**Hot-swap drive caddy for rack servers**

**Who and why**
- Data-centre technicians change failed drives while the server runs. They need a carrier that holds one drive, plugs it in and draws it out by hand, without tools.

**Drives**
- 3.5-inch SAS or SATA to SFF-8301: up to 101.85 x 147 x 26.1 mm, 0.75 kg, 12 W.
- The same drive 14 mm further forward, on an interposer.
- A 2.5-inch drive (SFF-8201), fixed by its right side.

**The bay (fixed)**
- Inside 109.2 wide, 28.2 high; ceiling and left wall are earthed.
- Drive's connector end 179 mm behind the bay's face.
- Right wall 1 mm thick, with two slots 10 mm long that start 2.5 mm behind the face, at heights 0-4 and 21.8-25.8 mm.
- Two signal lamps on the backplane, 2.6 mm from the left wall, 12.7 and 16.9 mm up. Both must be seen from the front.

**Use**
- Mating or parting takes up to 60 N; the hand gives 25 N at most.
- One-finger release: 3-12 N, 4 mm travel at most.
- Handle springs out when released and opens at least 40 degrees.
- A 30 N tug on the shut handle doesn't open it.
- 1,000 swaps.

**Limits**
- 210 g empty; stands out 12 mm at most from the bay's face.
- Front passes 0.7 l/s of air at under 10 Pa.
- Radio screening with air holes 6 mm across at most; earthed before the connector mates.
- Plastics to UL 94 V-0.

**Business**
- 300,000 a year; factory cost up to $5.
- We are a server-hardware maker with presses, laser cutting, moulding, machining, welding and painting, and regular suppliers of castings, extrusions, springs, electronics, cables, gaskets and fasteners.

The designer's answer:

**What the bay leaves me**

The bay is 109.2 wide and the drive 101.85, so there are 7.35 mm for both sides together. In that I need side walls, screw heads, something to run in the guides and a way to bring two lights forward. Height is as tight: a 26.1 drive under a 28.2 ceiling.

The hand gives 25 N and the connector wants 60 N, so a plain push with a snap hook is out. I need a mechanical advantage, in both directions.

**The frame**

A moulded frame would be one piece, but it would need a separate earth path from the drive to the screen. Sheet steel gives that for nothing, and at 300,000 a year progressive dies make it cheap. I take galvanised DX51D.

One blank folded into floor, walls and guides looks cheapest. But the right side must take countersunk 6-32 heads. The seat is 5.4 across its mouth, 4.4 at its foot and 82 degrees, so it is 0.5 / tan 41° = 0.58 mm deep. That needs 0.9 sheet; 0.6 would leave a knife edge. A floor of 0.9 instead of 0.5, with about 9,000 mm² of metal left between its openings, adds 9,000 x 0.4 x 0.00785 = 28 g. The right wall, no longer doubled, gives back about 6 g. That makes at least 207 g of the 210 allowed, which leaves too little slack.

So the tray is 0.5 thick, with walls 101.9 apart, and the rails are separate channels. The right one is 0.9 and lies flat on the tray's wall. The left one is 0.6 and stands off by 1.85 mm, which makes a tunnel for the lights. Its screw seats are dimples pressed in until they bottom on the tray's wall. Both rails are spot welded. A 0.2 film on the floor insulates the drive's circuit board.

The holes follow the standards: 6-32 holes 6.35 above the drive's underside, each repeated 14 mm forward for the interposer, and two pairs of M3 holes on the right. With the interposer a 147 mm drive ends 3 mm behind the screen. The heads of the screws that hold the front reach back 2.7 mm, which leaves 0.3. The drive can float 0.25 on its own screws, so with the holes' tolerances it could touch; lower heads or less float must be worked out before release.

**Getting the lights forward**

Lamps on the caddy would need a board, a cable and contacts in every one. The cost aim rules that out. Two rods of clear V-0 polycarbonate, in one moulding, carry the backplane's light instead. They are 1.6 thick and 2.6 high, and run 186 mm, most of it through the left tunnel. Light that enters the end face is refracted to within 39 degrees of the axis, so it strikes a straight flank at 51 degrees or more and is totally reflected. The rods step down 4.8 mm and inward about 3 mm near the front, on bends of 12 mm radius. Acrylic would lose less light over this length, but it isn't V-0.

**Drawing in and pushing out**

A lever pivots at the right, 5.7 mm inside the bay's wall. Two claws reach through the wall's slots and bear on their front edges; two heels bear on the bay's face. Like gear teeth round the 2.5 mm land, they pull the caddy in and push it out by about 6 mm. With the lever open the claws fold inside the wall.

The claw works 6.7 mm from the pivot. A 16 mm handle would already meet 25 N, but nobody could hold it. I let the lever run across the front to the latch, 76.2 mm from the pivot. Then 60 x 6.7 / 76.2 = 5.3 N is enough near the shut position, and the same bar is the handle that draws the caddy out. It opens 55 degrees, so its tip comes out 76.2 x sin 55° = 62 mm.

The claws decide the material. With 30 N on each, taken 5 mm out at its tip, a neck of about 2.7 x 2.9 mm sees 150 / 3.8 = 39.5 MPa. PC-ABS would be near its yield and would creep. Zinc yields at about 200 MPa, so it has plenty in hand. It casts faster than aluminium and its dies last longer, which suits the cost. Both ears are drilled and reamed in line for a headed steel pin, 2.9 in diameter, and the lever is painted.

When the drive is pushed out, the pivot pulls the bezel forward off the frame. Two of its three screws therefore sit almost in line with the pivot and pass through a tab on the right rail, 15.5 high and 0.9 thick. If that tab takes all 60 N, 3.9 mm from the web, it sees 234 / 2.1 = 112 MPa.

**One finger to let go**

The finger pushes in, but the latch must move sideways to free the lever's tip. A sprung arm moulded into the bezel would save pieces. At 1.5 thick and 20 long, bent by 2.6 mm, it strains 1.5 x 1.5 x 2.6 / 20² = 1.5%, more than I want 1,000 times over. So a button drives a separate slider through a 45 degree ramp, and one coil spring returns both.

The button moves 2.6 mm and the slider as much. Its nose overlaps the teeth by 1.2, so 1.4 is left as clearance. The slider is V-0 PBT against the PC-ABS button, because unlike plastics slide better. Acetal would slide better still, but it isn't V-0. I allow for a friction of 0.2 to 0.3 on the ramp, the slider's foot and the button's legs, so the spring must be soft: 0.35 wire with seven working turns. Pressed 4.6 mm in all, it pushes 1.8 N, and the finger needs about 4 to 9 N. With 0.4 wire it would push 3.2 N, and the finger could need 15. The tooth faces are square, so a tug can't cam the slider aside. A 30 N tug puts 30 x 2.3 / 4.9 = 14 MPa in the nose. A torsion spring on the pivot pin throws the lever out.

**Air in, noise kept in**

Air passes four windows in the lever, a duct in the bezel and a steel screen. Hexagons 4.3 across flats on a 5 mm pitch leave 74% open; round holes of that width would leave 67%. The lever's windows total about 660 mm² at their narrow end and the honeycomb about 670. At 0.7 l/s that is 1.1 m/s, a dynamic pressure of 0.7 Pa.

Foam gaskets would rub and tear over 1,000 swaps. I fit arched strips of 0.08 stainless spring steel on the top and left of the screen. The top arch stands 2.0 high in a gap of 1.4. Its crest lies 8 mm behind the bay's face when shut, so it is already 2 mm inside when the last 6 mm of travel begin.

**Making it and putting it together**

The sheet pieces and finger strips come off progressive dies. The bezel, button, slider and rods are injection moulded, the first three with draft and even walls. The film and the label are cut on steel-rule dies. The 2.2 x 8 thread-forming screws are bought.

1. Weld the rails to the tray and the finger strips to the screen.
2. Lay the rods in the left rail and slide them back 1.4 mm until they click. Stick in the film.
3. Thread the screen over the rods.
4. Load button, slider and spring into the bezel from behind, push it on and drive three screws from inside the tray.
5. Add the torsion spring and the lever, press in the pin and stick on the label.

**Check against the brief**

- Drives: all three arrangements have their holes. The 2.5-inch drive's M3 screws need thin heads, as the right rail leaves them only 1.65 mm. The 3.5-inch drive has only 0.05 mm between the walls; walls that stand close must spring open round it.
- Bay: the rigid frame is 107.9 wide in 109.2, the screen's top is 26.8 up in 28.2, and the drive's connector end lies 164 + 15 = 179 behind the bay's face. Met; inside the bay only the sprung fingers, and the claws in their slots, reach further.
- Hand force: 5.3 N to mate the connector near the shut position, plus a little for the latch, and 60 x 5.7 / 76.2 = 4.5 N to part it. With the lever nearly wide open the claws' faces stand aslant and a straight push has only about 40 mm of arm; even if the connector resisted fully there, it would take about 15 N. All of these are under 25 N before friction; what the claws, the pivot and the guides add has still to be worked out and measured.
- Release: 2.6 mm of the 4 allowed, met. Force estimated at 4 to 9 N, to be tested.
- Handle: opens 55 degrees where 40 are asked, met. With a drive plugged in, though, the spring brings the tip out only about 5 mm, until the heels meet the bay's face; the hand pulls from there. Whether that gives enough grip is to be tested; if not, the lever's tip needs a lip to pull on.
- Tug: the nose holds by calculation, with 14 MPa where PBT yields at about 50; the whole latch is to be tested.
- 1,000 swaps: to be tested.
- Mass: 185 g against 210, met. Standing out: 10 mm against 12, met.
- Air: not shown yet. The 10 Pa are about 14 times the dynamic pressure above, but the losses in windows, duct and screen must be added up, with a drive 3 mm behind the screen as the worst case; the pressure loss is to be tested.
- Air holes: 4.9 mm across corners, under the 6 allowed, met. The screen's corners between the strips stay open, so screening must be measured in a chassis.
- Earthing first: met by 2 mm of travel if the connector mates within the last 6 mm; to be confirmed in a bay.
- V-0: met by the choice of materials. Acrylic rods, an acetal slider and a polyester label would miss it, and the brief exempts no piece. So the rods are clear V-0 polycarbonate, the slider V-0 PBT and the label V-0 film like the floor's. Each grade must be bought with its rating at the piece's own thickness: 1.3 mm for the rods' ties, 1.5 for the slider and 0.2 for the label. That costs some light and some friction in the latch.
- Lights: the rods' rear ends face the lamps, 2.6 mm from the left wall and 12.7 and 16.9 up, met. Brightness after 186 mm of polycarbonate and four bends is to be tested.
- Cost: not costed. Pieces, welding and assembly must be priced against the $5 before release. Die-made steel, cast zinc and passive lights serve it.

One more weak spot: the lever multiplies a heave as well. With 30 N at the tip against a jammed caddy, the claws see about 340 N near the shut position. If they share it evenly, 2.4 mm from their necks, that makes 170 x 2.4 / 3.8 = 107 MPa, about half the zinc's yield. On a pull, the heels work only 5.7 mm from the pivot and see about 400 N, and the right rail's tab would bend if it took all of that: 400 x 3.9 / 2.1 = 740 MPa. I have sized both for the connector, so this needs a test. The tab can't wait for it: it misses this need, and before release it must be strengthened to take the heels' 400 N and the hand's 30 N without bending, within the 25 g still free. Thicker sheet alone won't do, as the screw heads behind it clear a drive on the interposer by only 0.3 mm. What has to be worked out is a path from the pivot to the rail's web that is pulled straight instead of bent, and that clears the lever's ears, its spring and the screen. The model doesn't have it yet.

design.py (build123d, millimetres) builds the pieces and their assembly, and ends with product, the parts list, where each made piece names the folder of its shop programs. Its other words: bodies: what moves as one, the first standing still; joins: how the copies of a body hold; joints: a tree, each at 0 in the pose drawn; after: joints that move first; holds_by: the pair that keeps a setting, or hand, or load; stops: copies that meet at the end of a range; followers: pushed along until they touch; springs: their two ends; order: each copy with the way it comes from, and how far; show: about six seconds of the product at work; part_of: the larger machine; carries: the load of its use; yearly: how many are made in a year; spec: the ratings, loads, sizes and flows of such a product; turn: leaves its place by turning; aside: pushed off its place meanwhile; tools: tool points with their payload; tolerances: datums, sizes and fits that matter, by piece. Part 1 of 2:

FILE: design.py
"""Hot-swap caddy for a 3.5-inch drive. x = 0 is the middle of the drive, y = 0 the back of the shield."""
from functools import cache
from math import cos, hypot, radians, tan

from build123d import *


# Tray and liner
TRAY_T, LINER_T, BEND_R = 0.5, 0.2, 0.6
WALL_IN = 50.95  # SFF-8301: a drive is 101.85 wide at most
WALL_OUT = WALL_IN + TRAY_T
FLOOR_END, TIP_Y, TIP_R, RAIL_START = 155, 163, 1, 0.5
WALL_TOP, WALL_STEP_Z = 11.2, 10
LIP_X, LIP_END = (-41, -4), 160.5
SLOT_X, SLOT_PITCH, SLOT_W = -37.7, 6, 3
SLOT_REAR, SLOT_UNIT, SLOT_WEB = 153, 15, 3.3
# Where the slots of a row start and end, in units from the rear
THIRDS, HALVES, UNEVEN, SHORTS = [(0, 1), (1, 4), (4, 6)], [(0, 3), (3, 6)], [(0, 2), (2, 6)], [(0, 1), (3, 4), (5, 6)]
SLOT_ROWS = [THIRDS, HALVES, UNEVEN, HALVES, THIRDS, HALVES, SHORTS, SHORTS, THIRDS, HALVES, UNEVEN, HALVES, THIRDS, HALVES, UNEVEN]
FLOOR_HOLES, FLOOR_HOLE_D = [(1.3, 83.5), (1.3, 129)], 4.6
PANE_X, PANE_PITCH, PANE_W = 3.8, 30.3, 26.5
PANE_ROWS = [(8, 20.5, (-1, 0, 1)), (24.2, 41.7, (-1, 0, 1)), (45.4, 62.9, (-1, 1))]  # from, to, columns
APRON_X = (-48, -20.4)  # the floor is turned up behind the latch
LINER_GAP = 0.15

# Screw holes in the sides, each also for a drive that stands in front of an interposer
DRIVE_END, INTERPOSER, DRIVE_LOW, DRIVE_H = 164, 14, TRAY_T + LINER_T, 26.1
DRIVE_Z = DRIVE_LOW + 6.35  # SFF-8301: 6-32 side holes, 28.5 and 130.1 from the connector end
DRIVE_HOLES = [(DRIVE_END - shift - y, DRIVE_Z) for shift in (0, INTERPOSER) for y in (28.5, 130.1)]
ADAPTER_Z = DRIVE_LOW + 3  # SFF-8201: a 2.5-inch drive's M3 side holes, 14 and 90.6 from the connector end
*ADAPTER_HOLES, OBLONG_END = [(DRIVE_END - shift - y, ADAPTER_Z) for y in (90.6, 14) for shift in (0, INTERPOSER)]
OBLONG = (OBLONG_END, DRIVE_HOLES[0])  # the fourth M3 hole runs into a 6-32 hole
HOLE_D, ADAPTER_D, SEAT_ANGLE = 4, 3.4, 82  # ASME B18.6.3: 6-32 undercut flat heads, 6 long, which float 0.25 each way

# Rails and shield
SHEET_T, SIDE_X, RAIL_TOP, HEIGHT = 0.6, 53.9, 19.5, 25.5
SHIELD_TOP, BODY_X = DRIVE_LOW + DRIVE_H, 53.3  # the shield covers the tallest drive
LEFT_RAIL_LOW, LEFT_TAPER_Y = 1.1, 148
RIGHT_T, RIGHT_R, RIGHT_X, RIGHT_FLANGE_END, RIGHT_STEP = 0.9, 0.72, 54, 138.5, (152, 16)
TIP_Z, TIP_SLOT, TIP_SLOTS = (2.8, 10.4), (3.4, 1.1), [(159.5, 4.6), (159.5, 8.2)]
SEAT_D, SEAT_HOLE_D = 5.4, 4.4  # the right rail's countersinks
STUDS, STUD_HOLE_D, STUD_H = [(26.5, 5.5), (141.5, 6.5)], 3, 0.4
TAB_X, TAB_ROOT, LEFT_TAB_Z, LEFT_PAD, RIGHT_TAB_Z = 43, 2.1, (14, 17.4), 8.5, (2, 17.5)
DIMPLE_D, DIMPLE_R, DIMPLES = 7.6, 0.3, DRIVE_HOLES + [(43, DRIVE_Z), (112, DRIVE_Z)]  # the last two are blind, for spot welds
LUG_SLOT, LUGS = (3.6, 1), [(128, 8.8), (128, 17), (158.3, 5.6), (158.3, 17)]
LANCE_WINDOW, LANCE_W, LANCE_Y, LANCE_ZS, LANCE_LAP = (5.4, 2.3), 1, 159.3, (8.6, 14.7), 1.2
HEX_AF, HEX_PITCH, HEX_COLUMNS, HEX_ROWS = 4.3, 5, 11, 4
COLLAR_Y, TOP_FLANGE_Y, SIDE_FLANGE_Y = -15, -16.3, -13.5
FLANGE_Y, FLANGE_X, NOTCH = COLLAR_Y + 0.3, (-50.4, 43), 1.1
HINGE_SCREWS = [(48, 7.5), (48, 14.8)]  # in line with the pivot, through the right rail's tab
SCREWS, SCREW_D, SCREW_L, PILOT_D, BOSS_D = [(-23.4, 5), *HINGE_SCREWS], 2.2, 8, 1.8, 4.6

# Finger strips: count, pitch, height and reach of the arch's apex, and the front edge of the flange
TOP_FINGERS, SIDE_FINGERS = (11, 8.3, 2.4, 7, TOP_FLANGE_Y), (5, 3.5, 2.3, 5.6, SIDE_FLANGE_Y)
TOP_STRIP_X, SIDE_STRIP_Z = -4.7, 12
STRIP_T, STRIP_SKID, SKID_R, SLIT_W, SLIT_L = 0.08, 1.8, 4, 0.6, 4.8
CREST_R = 8  # so wide that the arch springs back from lying flat
STRIP_FOOT, STRIP_LIP, STRIP_HOOK, FOLD_R = 3.8, 0.6, 2.2, 0.35
STRIP_PRELOAD = 4  # degrees that the crest is bent further than it sits

# Light pipes
PIPE_T, PIPE_H, PIPE_TIP_W, PIPE_RISE, PIPE_WINDOW = 1.6, 2.6, 2.2, 4.8, 3.6
PIPE_X = -SIDE_X + SHEET_T + 0.1  # outer face, inside the left rail
LAMP_X, LAMP_ZS = -49.3, (7.9, 12.1)
PIPE_UNDER = LAMP_ZS[0] + PIPE_RISE - PIPE_H / 2
PIPE_JOG, PIPE_CLIMB, PIPE_R, PIPE_TIE_Y = (2, -14), (2, 17), 12, 72
TIE_W, TIE_T, LUG_PAD, TOES, TOE_H = 2, 1.3, (3.6, 2), (52, 100, 146), 1.4
LUG, PIPE_SLIDE = (3.3, 0.8), LANCE_LAP + 0.2  # the pipes slide back under the lances, so their rear lugs are shorter

# Bezel
DRAFT, SHUT_OFF, WALL, PLAY = 0.6, 3, 1.5, 0.2
FACE_Y, SEAT_Y, BACK_Y = -23.3, -18.5, -SHEET_T
INNER_Y = FACE_Y + WALL
CREASE_Z, CHIN_Z, BROW_Y, MID_Z = 18, 2.4, -19.3, 13
PLUG_Z = (TRAY_T + SHEET_T + 0.1, HEIGHT - SHEET_T - 0.1)
ROOM_Z = (PLUG_Z[0] + WALL, PLUG_Z[1] - WALL)
COLLAR_X, FACE_X, SPLIT_X, SPLIT_TOP_X = -53.4, (-51.9, 51.3), -28.2, -22.2
DUCT_X, SILL = (-23.9, 29.3), 0.8
WELL_X, WELL_H, TROUGHS, TROUGH_W = (-45.9, -25.6), 13.6, (-38.8, -32.4), 5
SPRING_WALL_Y, SPRING_GAP = -10, 8

# Lever
PIVOT, SWING = (48.5, -12.5), 55
HUB_R, EAR_T, LEVER_LOW = 3.8, 3.4, 0.3
HINGE_X = PIVOT[0] - HUB_R - 0.5
TIP_X, NECK_X, HEEL_X, CLAW_X, CLAW_Y = SPLIT_X + 0.5, 52.8, 55.4, 57.6, -12.5
VENT_X, VENT_PITCH, VENT = 2.7, 13, (11, 16.5)
PLATEAU_Y, FRAME_Y = -24.7, -16.7
PLATEAU = [(-24.8, 3), (30, 3), (30, 19.5), (26.5, 23), (-21.3, 23), (-24.8, 19.5)]
PLATEAU_FOOT = [(-37, -1), (38, -1), (38, 15.5), (28, HEIGHT), (-25.5, HEIGHT), (-37, 14)]
# The bay's wall has a land from its face to a slot, whose edge lies at CLAW_Y
BAY_X, BAY_WALL, LAND = RIGHT_X + PLAY, 1, 2.5
# Claw and heel straddle the land like gear teeth: they draw the caddy in and push it out by 6, and hold it both ways when shut.
# Both lean forward, so that they don't wedge; open, the claws lie inside the rails' width
CLAW_LEAN, HEEL_LEAN = 17, 20
CLAW_FACE = [(x, CLAW_Y + PLAY - (x - BAY_X - BAY_WALL) * tan(radians(CLAW_LEAN))) for x in (NECK_X, CLAW_X)]
HEEL_FACE = [(x, CLAW_Y - LAND - 2 * PLAY - (x - BAY_X) * tan(radians(HEEL_LEAN))) for x in (HEEL_X - PLAY, NECK_X)]
CLAW = [(HEEL_X - 0.1, SEAT_Y), *HEEL_FACE, *CLAW_FACE, (CLAW_X, -10.2), (CLAW_X - 1.2, PIVOT[1] + HUB_R)]
HEEL_Z, HEEL_RELIEF = (5, 19.5), 2  # the bar's end is relieved between the heels
LABEL_AT, LABEL, LABEL_CORNER, LABEL_DEPTH, LABEL_T = (41.5, 10.5), (14, 8), 1.2, 0.3, 0.2
TOOTH_W, TOOTH_PITCH, TOOTH_Y, TOOTH_BACK, LATCH_H = 2.6, 4.4, -19.6, -17.6, 14.8
PIN_D, PIN_HOLE_D, PIN_HEAD_D, KNURL_D, KNURL_Z = 2.9, 3, 3.8, 3.1, 22.9

# Button and catch
BUTTON_X, BUTTON_Z, BUTTON, BUTTON_Y = -39.8, 11.2, (11, 10.6), -25
SURROUND_W, SURROUND_Y, DISH_R, DISH_DEPTH = 12.8, -24, 5, 0.5
BUTTON_WALL, STROKE = 1.2, 2.6
GUIDE_X, GUIDE_Z, GUIDE, GUIDE_L = -43.9, 6.2, (2, 3.8), 12
SHOULDER_Y = INNER_Y + BUTTON_WALL
RAMP, RAMP_X = tan(radians(45)), -38.8  # the ramp's slope to the button's travel, and where it leaves the shoulders
THROW = STROKE * RAMP
CATCH_H, CATCH_WALL, OVERLAP, HOOK_Y = 12.8, 1.8, 1.2, TOOTH_Y - 0.45
SPINE_X, NOSE_STEP = -31.2, 0.6

# Springs
COIL_WIRE, COIL_OD, COIL_TURNS, COIL_FREE = 0.35, 4, 7, 10.5
COIL_X, COIL_Y = (WELL_X[0] - 0.8, -38.2), -13.9
COIL_FITTED = COIL_X[1] - COIL_X[0]
TORSION_WIRE, TORSION_R, TORSION_PITCH, TORSION_TURNS, TORSION_PRELOAD = 0.6, 2, 0.7, 7, 75
TORSION_LEGS, TORSION_SPREAD = (10, 14), (1.1, 30.7)
TORSION_WRAP = 360 * TORSION_TURNS + 180 - sum(TORSION_SPREAD)
TORSION_H = TORSION_PITCH * TORSION_WRAP / 360


def front(y):
    """A sketch plane in x and z that looks forward."""
    return Plane.XZ.offset(-y)


def between(u0, u1, v0, v1):
    return [(u0, v0), (u1, v0), (u1, v1), (u0, v1)]


def around(u, v, width, height):
    return between(u - width / 2, u + width / 2, v - height / 2, v + height / 2)


def shape(corners, radius=0):
    with BuildSketch() as sketch:
        area = sum(a[0] * b[1] - b[0] * a[1] for a, b in zip(corners, corners[1:] + corners[:1]))
        Polygon(*(corners if area > 0 else corners[::-1]), align=None)
        if radius:
            fillet(sketch.vertices(), radius)
    return sketch.sketch


def prism(plane, corners, start, end, radius=0, draft=0):
    """An outline extruded between two offsets from a plane; with draft it narrows toward the end."""
    with BuildPart() as body:
        with BuildSketch(plane.offset(start)):
            add(shape(corners, radius))
        extrude(amount=end - start, taper=draft)
    return body.part


def drawn(corners, y0, y1, radius=0, draft=DRAFT):
    """A moulded feature with an outline in x and z, which narrows from y0 to y1."""
    return prism(Plane.XZ, corners, -y0, -y1, radius, draft)


def bent(centre_line, thickness, radii=()):
    """The section of a bent sheet, with the inner radius of each bend."""
    with BuildSketch() as section:
        with BuildLine():
            FilletPolyline(*centre_line, radius=[r + thickness / 2 for r in radii or [BEND_R] * (len(centre_line) - 2)])
        trace(line_width=thickness)
    return section.sketch


def floor_openings(grow=0):
    with BuildSketch() as openings:
        for i, row in enumerate(SLOT_ROWS):
            for start, end in row:
                with Locations((SLOT_X + i * SLOT_PITCH, SLOT_REAR - SLOT_UNIT * (start + end) / 2)):
                    SlotOverall(SLOT_UNIT * (end - start) - SLOT_WEB + 2 * grow, SLOT_W + 2 * grow, rotation=90)
        with Locations(*FLOOR_HOLES):
            Circle(FLOOR_HOLE_D / 2 + grow)
        for start, end, columns in PANE_ROWS:
            with Locations(*[(PANE_X + i * PANE_PITCH, (start + end) / 2) for i in columns]):
                RectangleRounded(PANE_W + 2 * grow, end - start + 2 * grow, 1 + grow)
    return openings.sketch


def right_holes(diameter):
    with BuildSketch() as holes:
        with Locations(*DRIVE_HOLES):
            Circle(diameter / 2)
        with Locations(*ADAPTER_HOLES):
            Circle(ADAPTER_D / 2)
        SlotArc(Edge.make_line(*OBLONG), ADAPTER_D)
    return holes.sketch


def screw_holes():
    with BuildSketch(front(0)) as holes:
        with Locations(*SCREWS):
            Circle(SCREW_D / 2 + PLAY)
    return holes.sketch


def make_tray():
    wall, low, edge = WALL_IN + TRAY_T / 2, TRAY_T / 2, WALL_IN - BEND_R
    with BuildPart() as tray:
        with BuildSketch(front(RAIL_START)):
            add(bent([(-wall, WALL_TOP), (-wall, low), (wall, low), (wall, WALL_TOP)], TRAY_T))
        extrude(amount=FLOOR_END - RAIL_START, dir=(0, 1, 0))
        with BuildSketch(Plane.YZ):
            add(shape([(RIGHT_FLANGE_END - 1, WALL_TOP), (RIGHT_FLANGE_END + 1, WALL_STEP_Z), (FLOOR_END, WALL_STEP_Z), (FLOOR_END, WALL_TOP)]))
        extrude(amount=SIDE_X, mode=Mode.SUBTRACT)
        # The left wall is cut away where the light pipes and their ties pass
        with BuildSketch(Plane.YZ):
            add(shape([(0, WALL_TOP - PIPE_RISE), (PIPE_CLIMB[0], WALL_TOP - PIPE_RISE), (PIPE_CLIMB[1] + 0.5, WALL_TOP), (0, WALL_TOP)]))
            add(shape(around(LUGS[0][0] - PIPE_SLIDE / 2, WALL_TOP, LUG_PAD[0] + PIPE_SLIDE + 0.8, 7.4), 0.6))
            for y in TOES:
                add(shape(around(y - PIPE_SLIDE, WALL_TOP, TIE_W + 0.8, 2 * TOE_H + PLAY), 0.3))
        extrude(amount=-SIDE_X, mode=Mode.SUBTRACT)
        fillet(tray.edges().filter_by(Axis.X).group_by(Axis.Y)[-1].sort_by(Axis.Z)[-2:], TIP_R)
        # Reliefs for the right rail's tab and for the apron, which takes the left rail's tab and a bezel screw
        for x in ((edge - 0.5, SIDE_X), (APRON_X[0] - 1, APRON_X[1] + 1)):
            add(prism(Plane.XY, between(*x, -1, TAB_ROOT), 0, WALL_TOP, 0.3), mode=Mode.SUBTRACT)
        with BuildSketch(Plane.YZ.offset(APRON_X[0])):
            add(bent([(TAB_ROOT, low), (low, low), (low, LEFT_TAB_Z[1])], TRAY_T))
        extrude(amount=APRON_X[1] - APRON_X[0], dir=(1, 0, 0))
        fillet(tray.edges().filter_by(Axis.Y).group_by(Axis.Z)[-1], TIP_R)
        extrude(screw_holes(), -TRAY_T, mode=Mode.SUBTRACT)
        # A tongue under the shield, and a lip that guards the drive's connector
        with BuildSketch() as tongues:
            add(shape(between(APRON_X[1] + 1, FLANGE_X[1], FLANGE_Y, RAIL_START)))
            add(shape(between(*LIP_X, FLOOR_END, LIP_END)))
            ends = tongues.vertices().group_by(Axis.Y)
            fillet(ends[0] + ends[-1], 1.5)
        extrude(amount=TRAY_T)
        extrude(floor_openings(), TRAY_T, mode=Mode.SUBTRACT)
        with BuildSketch(Plane.YZ):
            with Locations(*DRIVE_HOLES):
                Circle(HOLE_D / 2)
        extrude(amount=-SIDE_X, mode=Mode.SUBTRACT)
        with BuildSketch(Plane.YZ):
            add(right_holes(HOLE_D))
            with Locations(*STUDS):
                Circle(STUD_HOLE_D / 2)
        extrude(amount=SIDE_X, mode=Mode.SUBTRACT)
    return tray.part


def make_liner():
    """Insulating film under the drive's circuit board."""
    edge, end, lip = (v - LINER_GAP for v in (WALL_IN - BEND_R, FLOOR_END, LIP_END))
    left, right = LIP_X[0] + LINER_GAP, LIP_X[1] - LINER_GAP
    with BuildPart() as liner:
        with BuildSketch():
            add(shape([(-edge, TAB_ROOT), (edge, TAB_ROOT), (edge, end), (right, end), (right, lip), (left, lip), (left, end), (-edge, end)], 1.3))
            add(floor_openings(LINER_GAP), mode=Mode.SUBTRACT)
        extrude(amount=LINER_T)
    return liner.part


def left_tab():
    """The left rail's tab turns in behind the tray's apron above the light pipes, and widens into a pad for its weld"""
    web, pad, y, (low, high) = SHEET_T / 2 - SIDE_X, APRON_X[0], TRAY_T + SHEET_T / 2, LEFT_TAB_Z
    with BuildPart() as tab:
        with BuildSketch(Plane.XY.offset(low)):
            add(bent([(web, TAB_ROOT), (web, y), (pad + LEFT_PAD / 2, y)], SHEET_T))
        extrude(amount=high - low, dir=(0, 0, 1))
        add(prism(Plane.XZ, between(pad, pad + LEFT_PAD, high - LEFT_PAD, high), -TRAY_T, -TRAY_T - SHEET_T, TIP_R))
    return tab.part


def lances():
    """Two tongues, joggled inward over the light pipes' rear tie."""
    web, over = SHEET_T / 2 - SIDE_X, PIPE_X + TIE_T + 0.05 + SHEET_T / 2
    root, tip = LANCE_Y + LANCE_WINDOW[0] / 2, LUGS[2][0] + TIE_W / 2 - LANCE_LAP
    with BuildPart() as tongues:
        with BuildSketch(*[Plane.XY.offset(z) for z in LANCE_ZS]):
            add(bent([(web, root), (web, root - 0.8), (over, root - 2), (over, tip)], SHEET_T))
        extrude(amount=LANCE_W / 2, both=True)
    return tongues.part


def left_rail_section():
    web, low, top = -SIDE_X + SHEET_T / 2, LEFT_RAIL_LOW + SHEET_T / 2, RAIL_TOP - SHEET_T / 2
    return bent([(-WALL_IN, top), (web, top), (web, low), (-WALL_OUT, low)], SHEET_T)


def dimple(inset):
    """A seat for a countersunk 6-32 screw, which bottoms on the tray's wall: the rail's outer skin, or the skin inset behind it."""
    mouth, depth, rim = DIMPLE_D / 2 + inset * tan(radians(45 - SEAT_ANGLE / 4)), SIDE_X - WALL_OUT - SHEET_T, DIMPLE_D / 2 + 0.5
    floor = mouth - depth * tan(radians(SEAT_ANGLE / 2))
    with BuildPart() as cone:
        with BuildSketch() as section:
            Polygon((-1, 0), (inset + depth, 0), (inset + depth, floor), (inset, mouth), (inset, rim), (-1, rim), align=None)
            fillet(section.vertices().sort_by_distance((inset, mouth, 0))[0], DIMPLE_R + SHEET_T - inset)
            fillet(section.vertices().sort_by_distance((inset + depth, floor, 0))[0], DIMPLE_R + inset)
        revolve(axis=Axis.X)
    return cone.part


def make_left_rail():
    with BuildPart() as rail:
        with BuildSketch(front(RAIL_START)):
            add(left_rail_section())
        extrude(amount=TIP_Y - RAIL_START, dir=(0, 1, 0))
        add(prism(Plane.YZ, between(0, TAB_ROOT, LEFT_TAB_Z[0] - 1, RAIL_TOP), -SIDE_X, 0), mode=Mode.SUBTRACT)
        add(left_tab())
        with Locations(*[(-SIDE_X, y, z) for y, z in DIMPLES]):
            add(dimple(SHEET_T))
            add(dimple(0), mode=Mode.SUBTRACT)
        with BuildSketch(Plane.YZ):
            add(shape([(LEFT_TAPER_Y, 0), (TIP_Y, 0), (TIP_Y, 3.5), (LEFT_TAPER_Y, 2.6)]))
            with Locations(*DRIVE_HOLES):
                Circle(HOLE_D / 2)
            with Locations(*LUGS):
                RectangleRounded(*LUG_SLOT, 0.3)
            with Locations(*[(LANCE_Y, z) for z in LANCE_ZS]):
                RectangleRounded(*LANCE_WINDOW, 0.3)
        extrude(amount=-SIDE_X, mode=Mode.SUBTRACT)
        add(lances())
        tip = rail.edges().group_by(Axis.Y)[-1]
        fillet([tip.sort_by(Axis.Z)[0], tip.sort_by(Axis.X)[-1]], TIP_R)
    return rail.part


def studs(x):
    """Half-sheared studs, which locate the right rail in the tray's wall."""
    with BuildPart() as slugs:
        with BuildSketch(Plane.YZ.offset(x)):
            with Locations(*STUDS):
                Circle((STUD_HOLE_D - PLAY) / 2)
        extrude(amount=-STUD_H)
    return slugs.part


def countersinks():
    depth = (SEAT_D - SEAT_HOLE_D) / 2 / tan(radians(SEAT_ANGLE / 2))
    with BuildPart() as cones:
        with Locations(Plane.YZ.offset(WALL_OUT + RIGHT_T - depth / 2)), Locations(*DRIVE_HOLES):
            Cone(SEAT_HOLE_D / 2, SEAT_D / 2, depth)
    return cones.part

def make_right_rail():
    web, low, top = WALL_OUT + RIGHT_T / 2, RIGHT_T / 2, RAIL_TOP - RIGHT_T / 2
    end, (step_y, step_z) = RIGHT_FLANGE_END, RIGHT_STEP
    with BuildPart() as rail:
        with BuildSketch(front(TAB_ROOT)):
            add(bent([(RIGHT_X, top), (web, top), (web, low), (RIGHT_X, low)], RIGHT_T, (RIGHT_R, RIGHT_R)))
        extrude(amount=end - TAB_ROOT, dir=(0, 1, 0))
        # A full-height tab takes the cam's pull from the hinge screws, close to the web
        with BuildSketch(Plane.XY.offset(RIGHT_TAB_Z[0])):
            add(bent([(web, TAB_ROOT), (web, RIGHT_T / 2), (TAB_X, RIGHT_T / 2)], RIGHT_T, (RIGHT_R,)))
        extrude(amount=RIGHT_TAB_Z[1] - RIGHT_TAB_Z[0], dir=(0, 0, 1))
        fillet(rail.edges().filter_by(Axis.Y).group_by(Axis.X)[0], TIP_R)
        extrude(screw_holes(), -RIGHT_T, mode=Mode.SUBTRACT)
        # The stepped tip leads into the bay
        with BuildSketch(Plane.YZ.offset(WALL_OUT)) as tip:
            add(shape([(end, 2.3), (end + 1.5, 2.3), (end + 3, low), (FLOOR_END, low), (TIP_Y, TIP_Z[0]), (TIP_Y, TIP_Z[1]), (step_y, TIP_Z[1]), RIGHT_STEP, (end, step_z)]))
            fillet(tip.vertices().filter_by_position(Axis.X, end + 1, TIP_Y), TIP_R)
            with Locations(*TIP_SLOTS):
                SlotOverall(*TIP_SLOT, mode=Mode.SUBTRACT)
        extrude(amount=RIGHT_T)
        with BuildSketch(Plane.YZ):
            add(right_holes(SEAT_HOLE_D))
        extrude(amount=SIDE_X, mode=Mode.SUBTRACT)
        add([countersinks(), studs(WALL_OUT + RIGHT_T)], mode=Mode.SUBTRACT)
        add(studs(WALL_OUT))
    return rail.part


def honeycomb():
    with BuildSketch() as field:
        for i in range(HEX_COLUMNS):
            with Locations((VENT_X + (i - HEX_COLUMNS // 2) * HEX_PITCH * cos(radians(30)), MID_Z)):
                with GridLocations(0, HEX_PITCH, 1, HEX_ROWS + i % 2):
                    RegularPolygon(HEX_AF / 2, 6, major_radius=False)
        add(shape(around(0, MID_Z, 2 * SIDE_X, (HEX_ROWS - 1) * HEX_PITCH + HEX_AF)), mode=Mode.INTERSECT)
        add(field.faces().sort_by_distance((*SCREWS[0], 0))[0], mode=Mode.SUBTRACT)
        fillet(field.vertices(), 0.3)
    return field.sketch


TOP_STRIP = Location((TOP_STRIP_X, 0, SHIELD_TOP))
SIDE_STRIP = Location((-SIDE_X, 0, SIDE_STRIP_Z), (0, -90, 0))


def make_shield():
    half, corner = SHEET_T / 2, SHEET_T + BEND_R
    low, top, left = TRAY_T + half, SHIELD_TOP - half, FLANGE_X[0]
    with BuildPart() as shield:
        with BuildSketch(Plane.YZ.offset(left)):
            add(bent([(TOP_FLANGE_Y, top), (-half, top), (-half, low), (FLANGE_Y, low)], SHEET_T))
        extrude(amount=BODY_X - left, dir=(1, 0, 0))
        with BuildSketch(Plane.XY.offset(SIDE_STRIP_Z)):
            add(bent([(left, -half), (-SIDE_X + half, -half), (-SIDE_X + half, SIDE_FLANGE_Y)], SHEET_T))
        extrude(amount=SIDE_FINGERS[0] * SIDE_FINGERS[1] / 2, both=True)
        # Both flanges are cut back round the lever's ears
        add(prism(Plane.XY, [(FLANGE_X[1], -20), (60, -20), (60, -3.1), (48, -3.1), (FLANGE_X[1], -9.4)], 0, SHIELD_TOP, 0.5), mode=Mode.SUBTRACT)
        # The flanges' edges are notched for the hook of every other finger
        for place, (count, pitch, *_, edge) in ((TOP_STRIP, TOP_FINGERS), (SIDE_STRIP, SIDE_FINGERS)):
            with BuildSketch(place):
                with Locations((0, edge)), GridLocations(2 * pitch, 0, (count + 1) // 2, 1):
                    RectangleRounded(pitch + SLIT_W, 2 * NOTCH, 0.3)
            extrude(amount=-SHEET_T, mode=Mode.SUBTRACT)
        with BuildSketch(front(0)):
            add(honeycomb())
            # A close window for each light pipe
            for z in LAMP_ZS:
                add(shape(around(-SIDE_X, z, 2 * PIPE_WINDOW, PIPE_H + 2 * PLAY), 0.3))
        extrude(amount=corner + 0.6, mode=Mode.SUBTRACT)
        extrude(screw_holes(), SHEET_T, mode=Mode.SUBTRACT)
    return shield.part


def finger_strip(count, pitch, crest, crest_at, edge, feet):
    """An arched leaf that rises from the shield's corner. Its feet lie behind the shield, every other finger hooks round the flange's edge, and the tips slide as the bay presses the crest."""
    half, hook, under = STRIP_T / 2, edge + NOTCH - FOLD_R - STRIP_T, -SHEET_T - PLAY - STRIP_T / 2
    lip, tip = (half, -STRIP_LIP), (hook + 0.7, half)
    with BuildPart() as strip:
        with BuildSketch(Plane.YZ):
            add(bent([lip, (half, -0.1), (-crest_at, crest), (hook + STRIP_SKID, half), tip], STRIP_T, (FOLD_R, CREST_R, SKID_R)))
        extrude(amount=count * pitch / 2, both=True)
        with BuildSketch(*[Plane.YZ.offset((i - count // 2) * pitch) for i in range(0, count, 2)]):
            add(bent([tip, (hook, half), (hook, under), (hook + STRIP_HOOK, under)], STRIP_T, (FOLD_R, FOLD_R)))
        extrude(amount=pitch / 2, both=True)
        with Locations((0, half, -(STRIP_FOOT + STRIP_LIP) / 2)), GridLocations((count - 1) * pitch / (feet - 1), 0, feet, 1):
            Box(pitch, STRIP_T, STRIP_FOOT - STRIP_LIP)
        # Slits through the rear fold, over the crest, and between the tips
        with BuildSketch():
            for y, length in ((0, 1.6), (-crest_at, SLIT_L), (hook, 6)):
                with Locations((0, y)), GridLocations(pitch, 0, count - 1, 1):
                    SlotOverall(length, SLIT_W, rotation=90)
        extrude(amount=STRIP_FOOT, both=True, mode=Mode.SUBTRACT)
    return strip.part


def make_top_fingers():
    return finger_strip(*TOP_FINGERS, feet=TOP_FINGERS[0])


def make_side_fingers():
    """The light pipes and the rail's tab pass between its two feet."""
    return finger_strip(*SIDE_FINGERS, feet=2)


def pipe_flank(x_rear, x_front):
    """One side of the light pipes, seen from above."""
    return [(x_rear, TIP_Y), (x_rear, PIPE_JOG[0]), (x_front, PIPE_JOG[1]), (x_front, FACE_Y)]


def make_light_pipes():
    """Two rods in one moulding; thin ties carry lugs that sit in the left rail's slots"""
    with BuildPart() as pipes:
        with BuildSketch(Plane.YZ):
            for z in LAMP_ZS:
                add(bent([(FACE_Y, z), (PIPE_CLIMB[0], z), (PIPE_CLIMB[1], z + PIPE_RISE), (TIP_Y, z + PIPE_RISE)], PIPE_H, (PIPE_R, PIPE_R)))
        extrude(amount=SIDE_X, dir=(-1, 0, 0))
        with BuildSketch() as plan:
            add(shape(pipe_flank(PIPE_X, LAMP_X - PIPE_TIP_W / 2) + pipe_flank(PIPE_X + PIPE_T, LAMP_X + PIPE_TIP_W / 2)[::-1]))
            fillet(plan.vertices().filter_by_position(Axis.Y, SEAT_Y, PIPE_CLIMB[1]), PIPE_R)
        extrude(amount=HEIGHT, mode=Mode.INTERSECT)
        top, under = LAMP_ZS[1] + PIPE_RISE, PIPE_UNDER
        for y, z in [(PIPE_TIE_Y, LAMP_ZS[0] + PIPE_RISE), LUGS[0], LUGS[2]]:
            add(prism(Plane.YZ, between(y - TIE_W / 2, y + TIE_W / 2, z, top), PIPE_X, PIPE_X + TIE_T))
        for y, z in LUGS[::2]:
            add(prism(Plane.YZ, around(y, z, *LUG_PAD), PIPE_X, PIPE_X + TIE_T, 0.5))
        # Toes under the lower rod pass notches in the tray's wall and slide behind it
        for y in TOES:
            add(prism(Plane.YZ, around(y, under, TIE_W, 2 * TOE_H), PIPE_X, PIPE_X + PIPE_T, 0.3))
        for (y, z), less in zip(LUGS, (0, 0, PIPE_SLIDE, PIPE_SLIDE)):
            add(prism(Plane.YZ, around(y + less / 2, z, LUG[0] - less, LUG[1]), PIPE_X, PIPE_X - 0.6, 0.3))
    return pipes.part


def face_block(inset=0, low=0):
    """The profile that bezel and lever share: a sloping brow, an upright face and a chamfered chin."""
    profile = [(BROW_Y, HEIGHT), (FACE_Y, CREASE_Z), (FACE_Y, CHIN_Z), (FACE_Y + CHIN_Z - low, low)]
    with BuildPart() as block:
        with BuildSketch(Plane.YZ) as side:
            add(shape([(y + inset, z) for y, z in profile] + [(1, low), (1, HEIGHT)]))
            fillet(side.vertices().group_by(Axis.X)[0], 1.5)
        extrude(amount=2 * SIDE_X, both=True)
    return block.part


@cache
def lever_seat():
    lean = (SPLIT_TOP_X - SPLIT_X) / (HEIGHT - CREASE_Z)
    seat = [(SPLIT_X, -2), (62, -2), (62, HEIGHT + 2), (SPLIT_TOP_X + 2 * lean, HEIGHT + 2), (SPLIT_X, CREASE_Z)]
    return drawn(seat, SEAT_Y, FACE_Y - 2, draft=-SHUT_OFF)


@cache
def bezel_cores():
    """The bezel's rooms that open to the rear"""
    low, high = BUTTON_Z - WELL_H / 2, BUTTON_Z + WELL_H / 2
    left, lamps = LAMP_X - 1.8, LAMP_X + 1.6
    with BuildPart() as cores:
        # Room for the light pipes, which runs on over the latch
        add(drawn([(left, ROOM_Z[0]), (lamps, ROOM_Z[0]), (lamps, high + 1.2), (-29.3, high + 1.2), (-26, ROOM_Z[1]), (left, ROOM_Z[1])], BACK_Y, INNER_Y, 0.5))
        # The well that guides button and catch, on ribs between the troughs of its floor
        add(drawn(between(*WELL_X, low, high), BACK_Y, INNER_Y, 0.5))
        for x in TROUGHS:
            add(drawn(between(x - TROUGH_W / 2, x + TROUGH_W / 2, ROOM_Z[0], low + 2), BACK_Y, INNER_Y, 0.5))
        add(drawn(between(TROUGHS[-1], WELL_X[1] - 0.2, ROOM_Z[0] + 0.3, low + 2), BACK_Y, SEAT_Y + WALL, 0.5))
        # Slots in its floor and ceiling for the button's legs
        add(drawn(between(GUIDE_X - GUIDE[0] / 2 - 2 * PLAY, GUIDE_X + GUIDE[0] / 2 + 2 * PLAY, ROOM_Z[0], high + 3), BACK_Y, INNER_Y, 0.3))
        add(face_block(WALL), mode=Mode.INTERSECT)
        add(lever_seat(), mode=Mode.SUBTRACT)
        # A groove seats the catch spring; the left wall opens where the pipes come in
        add(drawn(around(WELL_X[0], BUTTON_Z, 1.9, COIL_OD + 0.7), BACK_Y, COIL_Y - COIL_OD / 2 - PLAY))
        add(drawn(between(-SIDE_X - 2, left + 2, LAMP_ZS[0] - 2.3, LAMP_ZS[1] + 2.3), BACK_Y, PIPE_JOG[1] + 1, draft=SHUT_OFF))
        # Coring behind the hinge, round two ribbed screw bosses
        add(drawn(between(DUCT_X[1] + WALL, HINGE_X - WALL, *ROOM_Z), BACK_Y, SPRING_WALL_Y + WALL, 0.5))
        add(drawn(between(HINGE_X - 4, BODY_X - WALL, MID_Z - 7.6, MID_Z + 7.6), BACK_Y, SPRING_WALL_Y + WALL, 0.5))
        with BuildSketch(front(SPRING_WALL_Y)):
            with Locations(*HINGE_SCREWS):
                Circle(BOSS_D / 2 + 0.2)
        extrude(amount=SPRING_WALL_Y, taper=DRAFT, mode=Mode.SUBTRACT)
        add(drawn(around(HINGE_SCREWS[0][0], MID_Z, WALL, HEIGHT), SPRING_WALL_Y, 0), mode=Mode.SUBTRACT)
    return cores.part


@cache
def bezel_recesses():
    """The bezel's rooms that open to the front: the air duct and the room round the hinge."""
    px, py = PIVOT
    stop = [Vector(px, py) + Vector(along, HUB_R).rotate(Axis.Z, SWING) for along in (0, 8.8)]
    with BuildPart() as ears:
        # The back of each claw meets the slanted wall when the lever is fully open
        with BuildSketch():
            add(shape([(HINGE_X - 0.4, SEAT_Y), (80, SEAT_Y), (80, stop[1].Y), (stop[1].X, stop[1].Y), (stop[0].X, stop[0].Y), (HINGE_X, py)]))
            with Locations(PIVOT):
                Circle(HUB_R + 0.4)
        extrude(amount=2 * HEIGHT, both=True)
        with BuildPart(mode=Mode.SUBTRACT):
            with BuildSketch():
                with Locations(PIVOT):
                    Circle(HUB_R)
                add(shape(between(40, 82, py, 0)))
            extrude(amount=HEIGHT)
            add(drawn(between(38, 58, LEVER_LOW + EAR_T - 0.6, HEIGHT - EAR_T + 0.6), 0, SEAT_Y, draft=SHUT_OFF), mode=Mode.INTERSECT)
    with BuildPart() as recesses:
        add(drawn(between(*DUCT_X, *ROOM_Z), SEAT_Y, BACK_Y, 0.5))
        add(drawn(around(VENT_X, MID_Z, 2.2, HEIGHT), BACK_Y, FRAME_Y + 0.3), mode=Mode.SUBTRACT)
        x, z = SCREWS[0]
        add(drawn(between(x - 6, x + BOSS_D / 2, z - 6, z + BOSS_D / 2), BACK_Y, -SCREW_L - 2.2, BOSS_D / 2), mode=Mode.SUBTRACT)
        # The duct's floor steps down at its mouth
        add(drawn(between(DUCT_X[0] + 0.3, DUCT_X[1] - 0.3, ROOM_Z[0] - SILL, MID_Z), SEAT_Y, FRAME_Y + PLAY, 0.5))
        add(ears.part)
        add(drawn(between(DUCT_X[1] + WALL, HINGE_X + 0.3, *ROOM_Z), SEAT_Y, SPRING_WALL_Y))
        add(drawn(around(px, MID_Z, 16, SPRING_GAP), SPRING_WALL_Y, SEAT_Y, draft=-SHUT_OFF))
    return recesses.part


def bezel_windows():
    with BuildPart() as windows:
        with BuildSketch(front(INNER_Y)):
            add(shape(around(BUTTON_X, BUTTON_Z, BUTTON[0] + 2 * PLAY, BUTTON[1] + 2 * PLAY), 1.2))
            for z in LAMP_ZS:
                add(shape(around(LAMP_X, z, PIPE_TIP_W + 2 * PLAY, PIPE_H + 2 * PLAY), 0.3))
        extrude(amount=3, taper=-1)
    return windows.part


def make_bezel():
    with BuildPart() as bezel:
        # Collar and nose, chamfered on the left
        add(drawn(between(COLLAR_X, HINGE_X + 1, 0, HEIGHT), COLLAR_Y, FACE_Y, 0.5))
        add(face_block(), mode=Mode.INTERSECT)
        add(prism(Plane.XY, [(COLLAR_X, COLLAR_Y - 2), (COLLAR_X, FACE_Y), (FACE_X[0], FACE_Y)], 0, HEIGHT), mode=Mode.SUBTRACT)
        # The raised surround of the button
        add(drawn(between(BUTTON_X - SURROUND_W / 2, BUTTON_X + SURROUND_W / 2, CHIN_Z + 0.5, CREASE_Z), SURROUND_Y, INNER_Y + 0.3, 1, -40))
        add(lever_seat(), mode=Mode.SUBTRACT)
        # The plug that sits inside the shield, clear of the fingers' hooks
        add(drawn(between(-SIDE_X + SHEET_T + 0.5, HINGE_X + 1, *PLUG_Z), COLLAR_Y, BACK_Y))
        add(drawn(between(HINGE_X, BODY_X, PLUG_Z[0] + 0.1, PLUG_Z[1] - 0.1), PIVOT[1], BACK_Y))
        add(drawn(between(-SIDE_X + 1.4, 60, PLUG_Z[0] + 0.6, PLUG_Z[1] - 0.6), BACK_Y, -30, draft=-45), mode=Mode.INTERSECT)
        with BuildSketch():
            with Locations(PIVOT):
                Circle(HUB_R)
        extrude(amount=HEIGHT)
        add(bezel_recesses(), mode=Mode.SUBTRACT)
        add(bezel_cores(), mode=Mode.SUBTRACT)
        add(bezel_windows(), mode=Mode.SUBTRACT)
        with Locations((*PIVOT, HEIGHT)):
            Hole(PIN_HOLE_D / 2)
        with BuildSketch(front(BACK_Y)):
            with Locations(*SCREWS):
                Circle(PILOT_D / 2)
        extrude(amount=SCREW_L - 0.2, taper=DRAFT, mode=Mode.SUBTRACT)
    return bezel.part


def latch_recess():
    """The room in the lever's tip for the catch's nose; its faces are square, so that a pull can't cam the catch out."""
    recess = prism(Plane.YZ, between(INNER_Y - PLAY, TOOTH_Y, BUTTON_Z - LATCH_H / 2, BUTTON_Z + LATCH_H / 2), TIP_X, TIP_X + OVERLAP + 1)
    return recess.fillet(0.4, recess.faces().sort_by(Axis.X)[-1].edges())


def lever_vents():
    with BuildPart() as vents:
        with BuildSketch(front(PLATEAU_Y)) as panes:
            with Locations((VENT_X, MID_Z)), GridLocations(VENT_PITCH, 0, 4, 1):
                Rectangle(*VENT)
            upper = panes.vertices().group_by(Axis.Y)[-1].sort_by(Axis.X)
            chamfer([upper[0], upper[-1]], 2.2)
            fillet(panes.vertices(), 1)
        extrude(amount=PLATEAU_Y - FRAME_Y, taper=2)
    return vents.part


def lever_hollows():
    """The hollow behind the label field, and the gaps and lead-in of the three latch teeth."""
    with BuildPart() as hollows:
        add(drawn(between(30.5, 51, 4, 21.5), SEAT_Y, FACE_Y, 1, SHUT_OFF))
        add(face_block(1.7), mode=Mode.INTERSECT)
        fillet([e for e in hollows.edges() if e.bounding_box().max.Y < SEAT_Y - 0.1 and not (e.length > 18 and 5 < e.center().Z < 20)], 0.4)
        for side in (-1, 1):
            gap = around(TIP_X, BUTTON_Z + side * TOOTH_PITCH / 2, 2 * OVERLAP + 1, TOOTH_PITCH - TOOTH_W)
            add(drawn(gap, TOOTH_BACK, TOOTH_Y - 0.1, draft=SHUT_OFF))
        add(prism(Plane.XY, [(TIP_X - 0.3, TOOTH_BACK), (TIP_X - 0.3, TOOTH_Y), (TIP_X + OVERLAP, TOOTH_BACK)], BUTTON_Z - LATCH_H / 2, BUTTON_Z + LATCH_H / 2))
    return hollows.part


def label_outline(grow=0):
    """The label's lower corners are cut off."""
    w, h, c = LABEL[0] / 2 + grow, LABEL[1] / 2 + grow, LABEL_CORNER
    return [(c - w, -h), (w - c, -h), (w, c - h), (w, h), (-w, h), (-w, c - h)]


def ear_plan():
    px, py = PIVOT
    with BuildSketch() as plan:
        add(shape([(px - HUB_R - 0.1, SEAT_Y), *CLAW, (px - HUB_R, py + HUB_R)]))
        fillet(plan.vertices().sort_by_distance((px - HUB_R, py + HUB_R, 0))[0], HUB_R)
        fillet([v for v in plan.vertices() if v.X > px + HUB_R and v.Y > SEAT_Y + 1], 0.5)
    return plan.sketch


def make_lever(drilled=True):
    (px, py), relief = PIVOT, HEEL_X - HEEL_RELIEF
    with BuildPart() as ears:
        extrude(ear_plan(), HEIGHT)
        # Their flat faces fall away both to the rear and to the right
        slant = Plane((px - HUB_R, SEAT_Y, 0), x_dir=(-1, 1, 0), z_dir=(1, 1, 0))
        add(prism(slant, between(-15, 15, LEVER_LOW, HEIGHT), -0.5, 18, draft=1), mode=Mode.INTERSECT)
        add(prism(slant, between(-15, 15, LEVER_LOW + EAR_T, HEIGHT - EAR_T), -0.5, 18, draft=-2.4), mode=Mode.SUBTRACT)
    with BuildPart() as lever:
        # The bar, with a raised field round the vents
        add(face_block(low=LEVER_LOW))
        for y, corners in ((PLATEAU_Y, PLATEAU), (BROW_Y, PLATEAU_FOOT)):
            with BuildSketch(front(y)):
                add(shape(corners))
        loft(ruled=True)
        outline = [(TIP_X, LEVER_LOW), (HEEL_X, LEVER_LOW), (HEEL_X, HEEL_Z[0]), (relief, HEEL_Z[0] + HEEL_RELIEF), (relief, HEEL_Z[1] - HEEL_RELIEF),
                   (HEEL_X, HEEL_Z[1]), (HEEL_X, HEIGHT), (SPLIT_TOP_X + 0.6, HEIGHT), (TIP_X, CREASE_Z - 0.1)]
        add(drawn(outline, SEAT_Y, PLATEAU_Y, 0.4, 1), mode=Mode.INTERSECT)
        add(prism(Plane.XY, [(FACE_X[1], FACE_Y), (HEEL_X, FACE_Y), (HEEL_X, BROW_Y - 0.3)], 0, HEIGHT), mode=Mode.SUBTRACT)
        # The vents' frame reaches into the bezel's duct
        add(drawn(around(VENT_X, MID_Z, 3 * VENT_PITCH + VENT[0] + 2, VENT[1] + 2.8), SEAT_Y, FRAME_Y, 1, SHUT_OFF))
        add(lever_vents(), mode=Mode.SUBTRACT)
        # Label field
        with Locations((LABEL_AT[0], 0, LABEL_AT[1])):
            add(drawn(label_outline(0.3), FACE_Y, FACE_Y + LABEL_DEPTH, 0.8, 5), mode=Mode.SUBTRACT)
        # Latch teeth
        add(drawn(around(TIP_X + 1, BUTTON_Z, 1.2, 2 * TOOTH_PITCH + TOOTH_W), SEAT_Y, TOOTH_BACK, draft=SHUT_OFF))
        add(lever_hollows(), mode=Mode.SUBTRACT)
        add(latch_recess(), mode=Mode.SUBTRACT)
        add(ears.part)
        if drilled:
            with Locations((px, py, HEIGHT - 0.1)):
                CounterSinkHole(PIN_HOLE_D / 2, PIN_HEAD_D / 2, counter_sink_angle=90)
    return lever.part


def make_label():
    with BuildPart() as label:
        with BuildSketch():
            add(shape(label_outline(), 0.5))
        extrude(amount=LABEL_T)
    return label.part


def pin_profile():
    """Radius and height, from the tip up: a knurl under the flush head grips the upper ear"""
    r, knurl, head, top = PIN_D / 2, KNURL_D / 2, PIN_HEAD_D / 2 - 0.1, HEIGHT - 0.2
    return [(0, 0.5), (r - 0.3, 0.5), (r, 1), (r, KNURL_Z - 0.2), (knurl, KNURL_Z), (knurl, top - head + knurl), (head, top), (head, HEIGHT), (0, HEIGHT)]


def make_pivot_pin():
    with BuildPart() as pin:
        with BuildSketch(Plane.XZ):
            add(shape(pin_profile()))
        revolve(axis=Axis.Z)
    return pin.part

def button_hollow():
    with BuildPart() as hollow:
        add(drawn(around(BUTTON_X, BUTTON_Z, BUTTON[0] - 2 * BUTTON_WALL, BUTTON[1] - 2 * BUTTON_WALL), -14, BUTTON_Y + 1.8, 0.7))
        fillet(hollow.faces().sort_by(Axis.Y)[0].edges(), 0.4)
    return hollow.part


def behind_shoulders():
    """The room behind the button's shoulders, which opens at 45 degrees above and below."""
    low, high = BUTTON_Z - CATCH_H / 2, BUTTON_Z + CATCH_H / 2
    return prism(Plane.YZ, [(INNER_Y, low), (INNER_Y, high), (INNER_Y + 40, high + 40), (INNER_Y + 40, low - 40)], -100, 0)


def on_ramp(x):
    return x, SHOULDER_Y + (x - RAMP_X) / RAMP


def make_button():
    cap, right = around(BUTTON_X, BUTTON_Z, *BUTTON), BUTTON_X + BUTTON[0] / 2
    with BuildPart() as button:
        add(drawn(cap, INNER_Y, BUTTON_Y, 1))
        fillet(button.faces().sort_by(Axis.Y)[0].edges(), 0.4)
        with Locations((BUTTON_X, BUTTON_Y + DISH_DEPTH - DISH_R, BUTTON_Z)):
            Sphere(DISH_R, mode=Mode.SUBTRACT)
        # Shoulders trap it in the bezel; its skirt ends in the ramp that drives the catch
        add(drawn(around(BUTTON_X, BUTTON_Z, BUTTON[0], CATCH_H), INNER_Y, SHOULDER_Y, 0.4))
        wedge = [on_ramp(RAMP_X), (right, SHOULDER_Y), (right, on_ramp(right - 0.8)[1]), on_ramp(right - 0.8)]
        add(drawn(cap, INNER_Y, -14, 1) & prism(Plane.XY, wedge, 0, HEIGHT))
        add(button_hollow(), mode=Mode.SUBTRACT)
        # Two legs run in the bezel's slots and take the ramp's side force
        for side in (-1, 1):
            add(drawn(around(GUIDE_X, BUTTON_Z + side * GUIDE_Z, *GUIDE), INNER_Y, INNER_Y + GUIDE_L, 0.4) & behind_shoulders())
    return button.part


def make_catch():
    """A slider: a nose for the lever's teeth, a ramp and a stop for the button, a foot that runs on the shield, and a lug that rests on the well's wall"""
    back, nose, heel = SPINE_X + CATCH_WALL, TIP_X + OVERLAP, WELL_X[0] + THROW + 2 * PLAY
    face, sole, toe = INNER_Y + 0.15, BACK_Y - 0.15, on_ramp(RAMP_X + THROW)
    instep, inner, behind = sole - CATCH_WALL, COIL_X[1] + CATCH_WALL, CATCH_WALL * hypot(1, RAMP)
    rest = WELL_X[1] - (BACK_Y - COIL_Y + 0.5) * tan(radians(DRAFT))
    with BuildPart() as catch:
        with BuildSketch():
            add(shape([(SPINE_X, face), (back, face), *between(back, rest, COIL_Y - CATCH_WALL / 2, COIL_Y + CATCH_WALL / 2),
                       (back, instep), (rest - PLAY, instep), (rest - PLAY, sole), (heel, sole), (heel, instep),
                       (COIL_X[1], instep), (COIL_X[1], toe[1]), toe, on_ramp(SPINE_X)], 0.4))
        extrude(amount=-CATCH_H / 2, taper=DRAFT)
        with BuildSketch():
            add(shape([(inner, instep), *[(x, on_ramp(x + behind)[1]) for x in (inner, SPINE_X)], (SPINE_X, instep)], 0.6))
        extrude(amount=-CATCH_H / 2, taper=-DRAFT, mode=Mode.SUBTRACT)
        # A lead-in lifts the spine back onto the ledge at the front of the well
        lead_in = [(back - NOSE_STEP, -CATCH_H / 2), (back, -CATCH_H / 2), (back, NOSE_STEP - CATCH_H / 2)]
        add(drawn(lead_in, INNER_Y, SEAT_Y + WALL + 2 * PLAY, draft=0), mode=Mode.SUBTRACT)
        with BuildSketch():
            add(shape([(back - 1, face), (nose - 1.2, face), (nose, face + 1.2), (nose, HOOK_Y), (back - 1, HOOK_Y)]))
        extrude(amount=NOSE_STEP - CATCH_H / 2, taper=DRAFT)
        mirror(about=Plane.XY)
        # The spring's post
        with BuildSketch(Plane.YZ.offset(COIL_X[1] + 1)):
            with Locations((COIL_Y, 0)):
                Circle(COIL_OD / 2 - COIL_WIRE - PLAY)
        extrude(amount=-4)
        chamfer(catch.edges().filter_by(GeomType.CIRCLE).sort_by(SortBy.RADIUS)[-1], 0.5)
    return catch.part


def make_catch_spring():
    with BuildPart() as spring:
        with BuildSketch():
            Circle(COIL_OD / 2)
            Circle(COIL_OD / 2 - COIL_WIRE, mode=Mode.SUBTRACT)
        extrude(amount=COIL_FITTED)
    return spring.part


@cache
def torsion_path():
    """The leg on the bezel, the coil round the pin, and the leg on the lever."""
    coil = Rot(Z=90 - TORSION_SPREAD[0]) * Edge.make_helix(TORSION_PITCH, TORSION_H, TORSION_R, lefthand=True)
    first, last = (Vector((coil % end).X, (coil % end).Y).normalized() * TORSION_LEGS[end] for end in (0, 1))
    return Edge.make_line(coil @ 0 - first, coil @ 0), coil, Edge.make_line(coil @ 1, coil @ 1 + last)


def make_lever_spring():
    with BuildPart() as spring:
        for edge in torsion_path():
            with BuildSketch(Plane(edge @ 0, z_dir=((edge % 0).X, (edge % 0).Y, 0))):
                Circle(TORSION_WIRE / 2)
            sweep(path=edge, is_frenet=True)
    return spring.part


def make_bezel_screw():
    with BuildPart() as screw:
        with BuildSketch(Plane.XZ):
            add(shape([(0, -SCREW_L), (0.2, -SCREW_L), (SCREW_D / 2, 1.8 - SCREW_L), (SCREW_D / 2, 0), (2.1, 0), (2.1, 1.1), (1.4, 1.8), (0, 1.8)]))
        revolve(axis=Axis.Z)
    return screw.part


TORSION_AT = Vector(*PIVOT, MID_Z - TORSION_H / 2)

if __name__ == "__main__":
    bezel_screw = make_bezel_screw()
    assembly = Compound(children=[
        Location() * make_tray(),  # Tray-1
        Location((0, 0, TRAY_T)) * make_liner(),  # Liner-1
        Location() * make_left_rail(),  # Left rail-1
        Location() * make_right_rail(),  # Right rail-1
        Location() * make_shield(),  # Shield-1
        TOP_STRIP * make_top_fingers(),  # Top EMI fingers-1
        SIDE_STRIP * make_side_fingers(),  # Side EMI fingers-1
        Location() * make_light_pipes(),  # Light pipes-1
        Location() * make_bezel(),  # Bezel-1
        Location() * make_lever(),  # Lever-1
        Location((LABEL_AT[0], FACE_Y + LABEL_DEPTH, LABEL_AT[1]), (90, 0, 0)) * make_label(),  # Label-1
        Location((*PIVOT, 0)) * make_pivot_pin(),  # Pivot pin-1
        Location(TORSION_AT) * make_lever_spring(),  # Lever spring-1
        Location() * make_button(),  # Button-1
        Location((0, 0, BUTTON_Z)) * make_catch(),  # Catch-1
        Location((COIL_X[0], COIL_Y, BUTTON_Z), (0, 90, 0)) * make_catch_spring(),  # Catch spring-1
        *[Location((x, tab, z), (-90, 0, 0)) * bezel_screw for (x, z), tab in zip(SCREWS, (TRAY_T, RIGHT_T, RIGHT_T))],  # Bezel screw
    ])

GALVANISED = {"material": "galvanised steel DX51D", "finish": "zinc steel"}
SPRING_STRIP = {"material": "stainless spring steel 301", "finish": "stainless steel", "flexible": True}
product = {
    "name": "Hot-swap caddy for a 3.5-inch drive",
    "yearly": 300000,
    "part_of": "rack server",
    "pieces": {
        "Tray": {"folder": "tray", **GALVANISED},
        "Liner": {"folder": "liner", "material": "PC V0", "finish": "#4a4a50 plastic"},
        "Left rail": {"folder": "left_rail", **GALVANISED},
        "Right rail": {"folder": "right_rail", **GALVANISED},
        "Shield": {"folder": "shield", **GALVANISED},
        "Top EMI fingers": {"folder": "top_fingers", **SPRING_STRIP},
        "Side EMI fingers": {"folder": "side_fingers", **SPRING_STRIP},
        "Light pipes": {"folder": "light_pipes", "material": "PC V0", "finish": "clear"},
        "Bezel": {"folder": "bezel", "material": "PC-ABS V0", "finish": "#2e2e33 plastic"},
        "Lever": {"folder": "lever", "material": "zinc", "finish": "#7d7879 paint"},
        "Label": {"folder": "label", "material": "PC V0", "finish": "#d8d8e0 plastic"},
        "Pivot pin": {"folder": "pivot_pin", "material": "bolt steel 23MnB4", "finish": "zinc steel"},
        "Lever spring": {"folder": "lever_spring", "material": "stainless spring steel 301", "finish": "stainless steel"},
        "Button": {"folder": "button", "material": "PC-ABS V0", "finish": "#38383c plastic"},
        "Catch": {"folder": "catch", "material": "PBT V0", "finish": "black plastic"},
        "Catch spring": {"folder": "catch_spring", "material": "stainless spring steel 301", "finish": "stainless steel"},
        "Bezel screw": {"bought": "TAPPING 2.2x8"},
    },
    "bodies": {"frame": ["Tray-1"], "lever": ["Lever-1", "Label-1", "Pivot pin-1"], "button": ["Button-1"], "catch": ["Catch-1"]},
    "joins": [  # the frame is spot welded on laps, in one jig that is pinned through the drive's screw holes
        ["Right rail-1", "Tray-1", "weld"],  # four spots between its studs
        ["Left rail-1", "Tray-1", "weld"],  # one spot in each blind dimple, and one on its tab
        ["Top EMI fingers-1", "Shield-1", "weld"],  # a fine spot on each foot, which earths the strip
        ["Side EMI fingers-1", "Shield-1", "weld"],
        ["Light pipes-1", "Left rail-1", "snap"],  # two lugs click into their slots as the rear tie slides under the lances
        ["Liner-1", "Tray-1", "glue"],  # self-adhesive
        ["Label-1", "Lever-1", "glue"],
        ["Pivot pin-1", "Lever-1", "press"],  # in the upper ear; it slips into the lower one
    ],
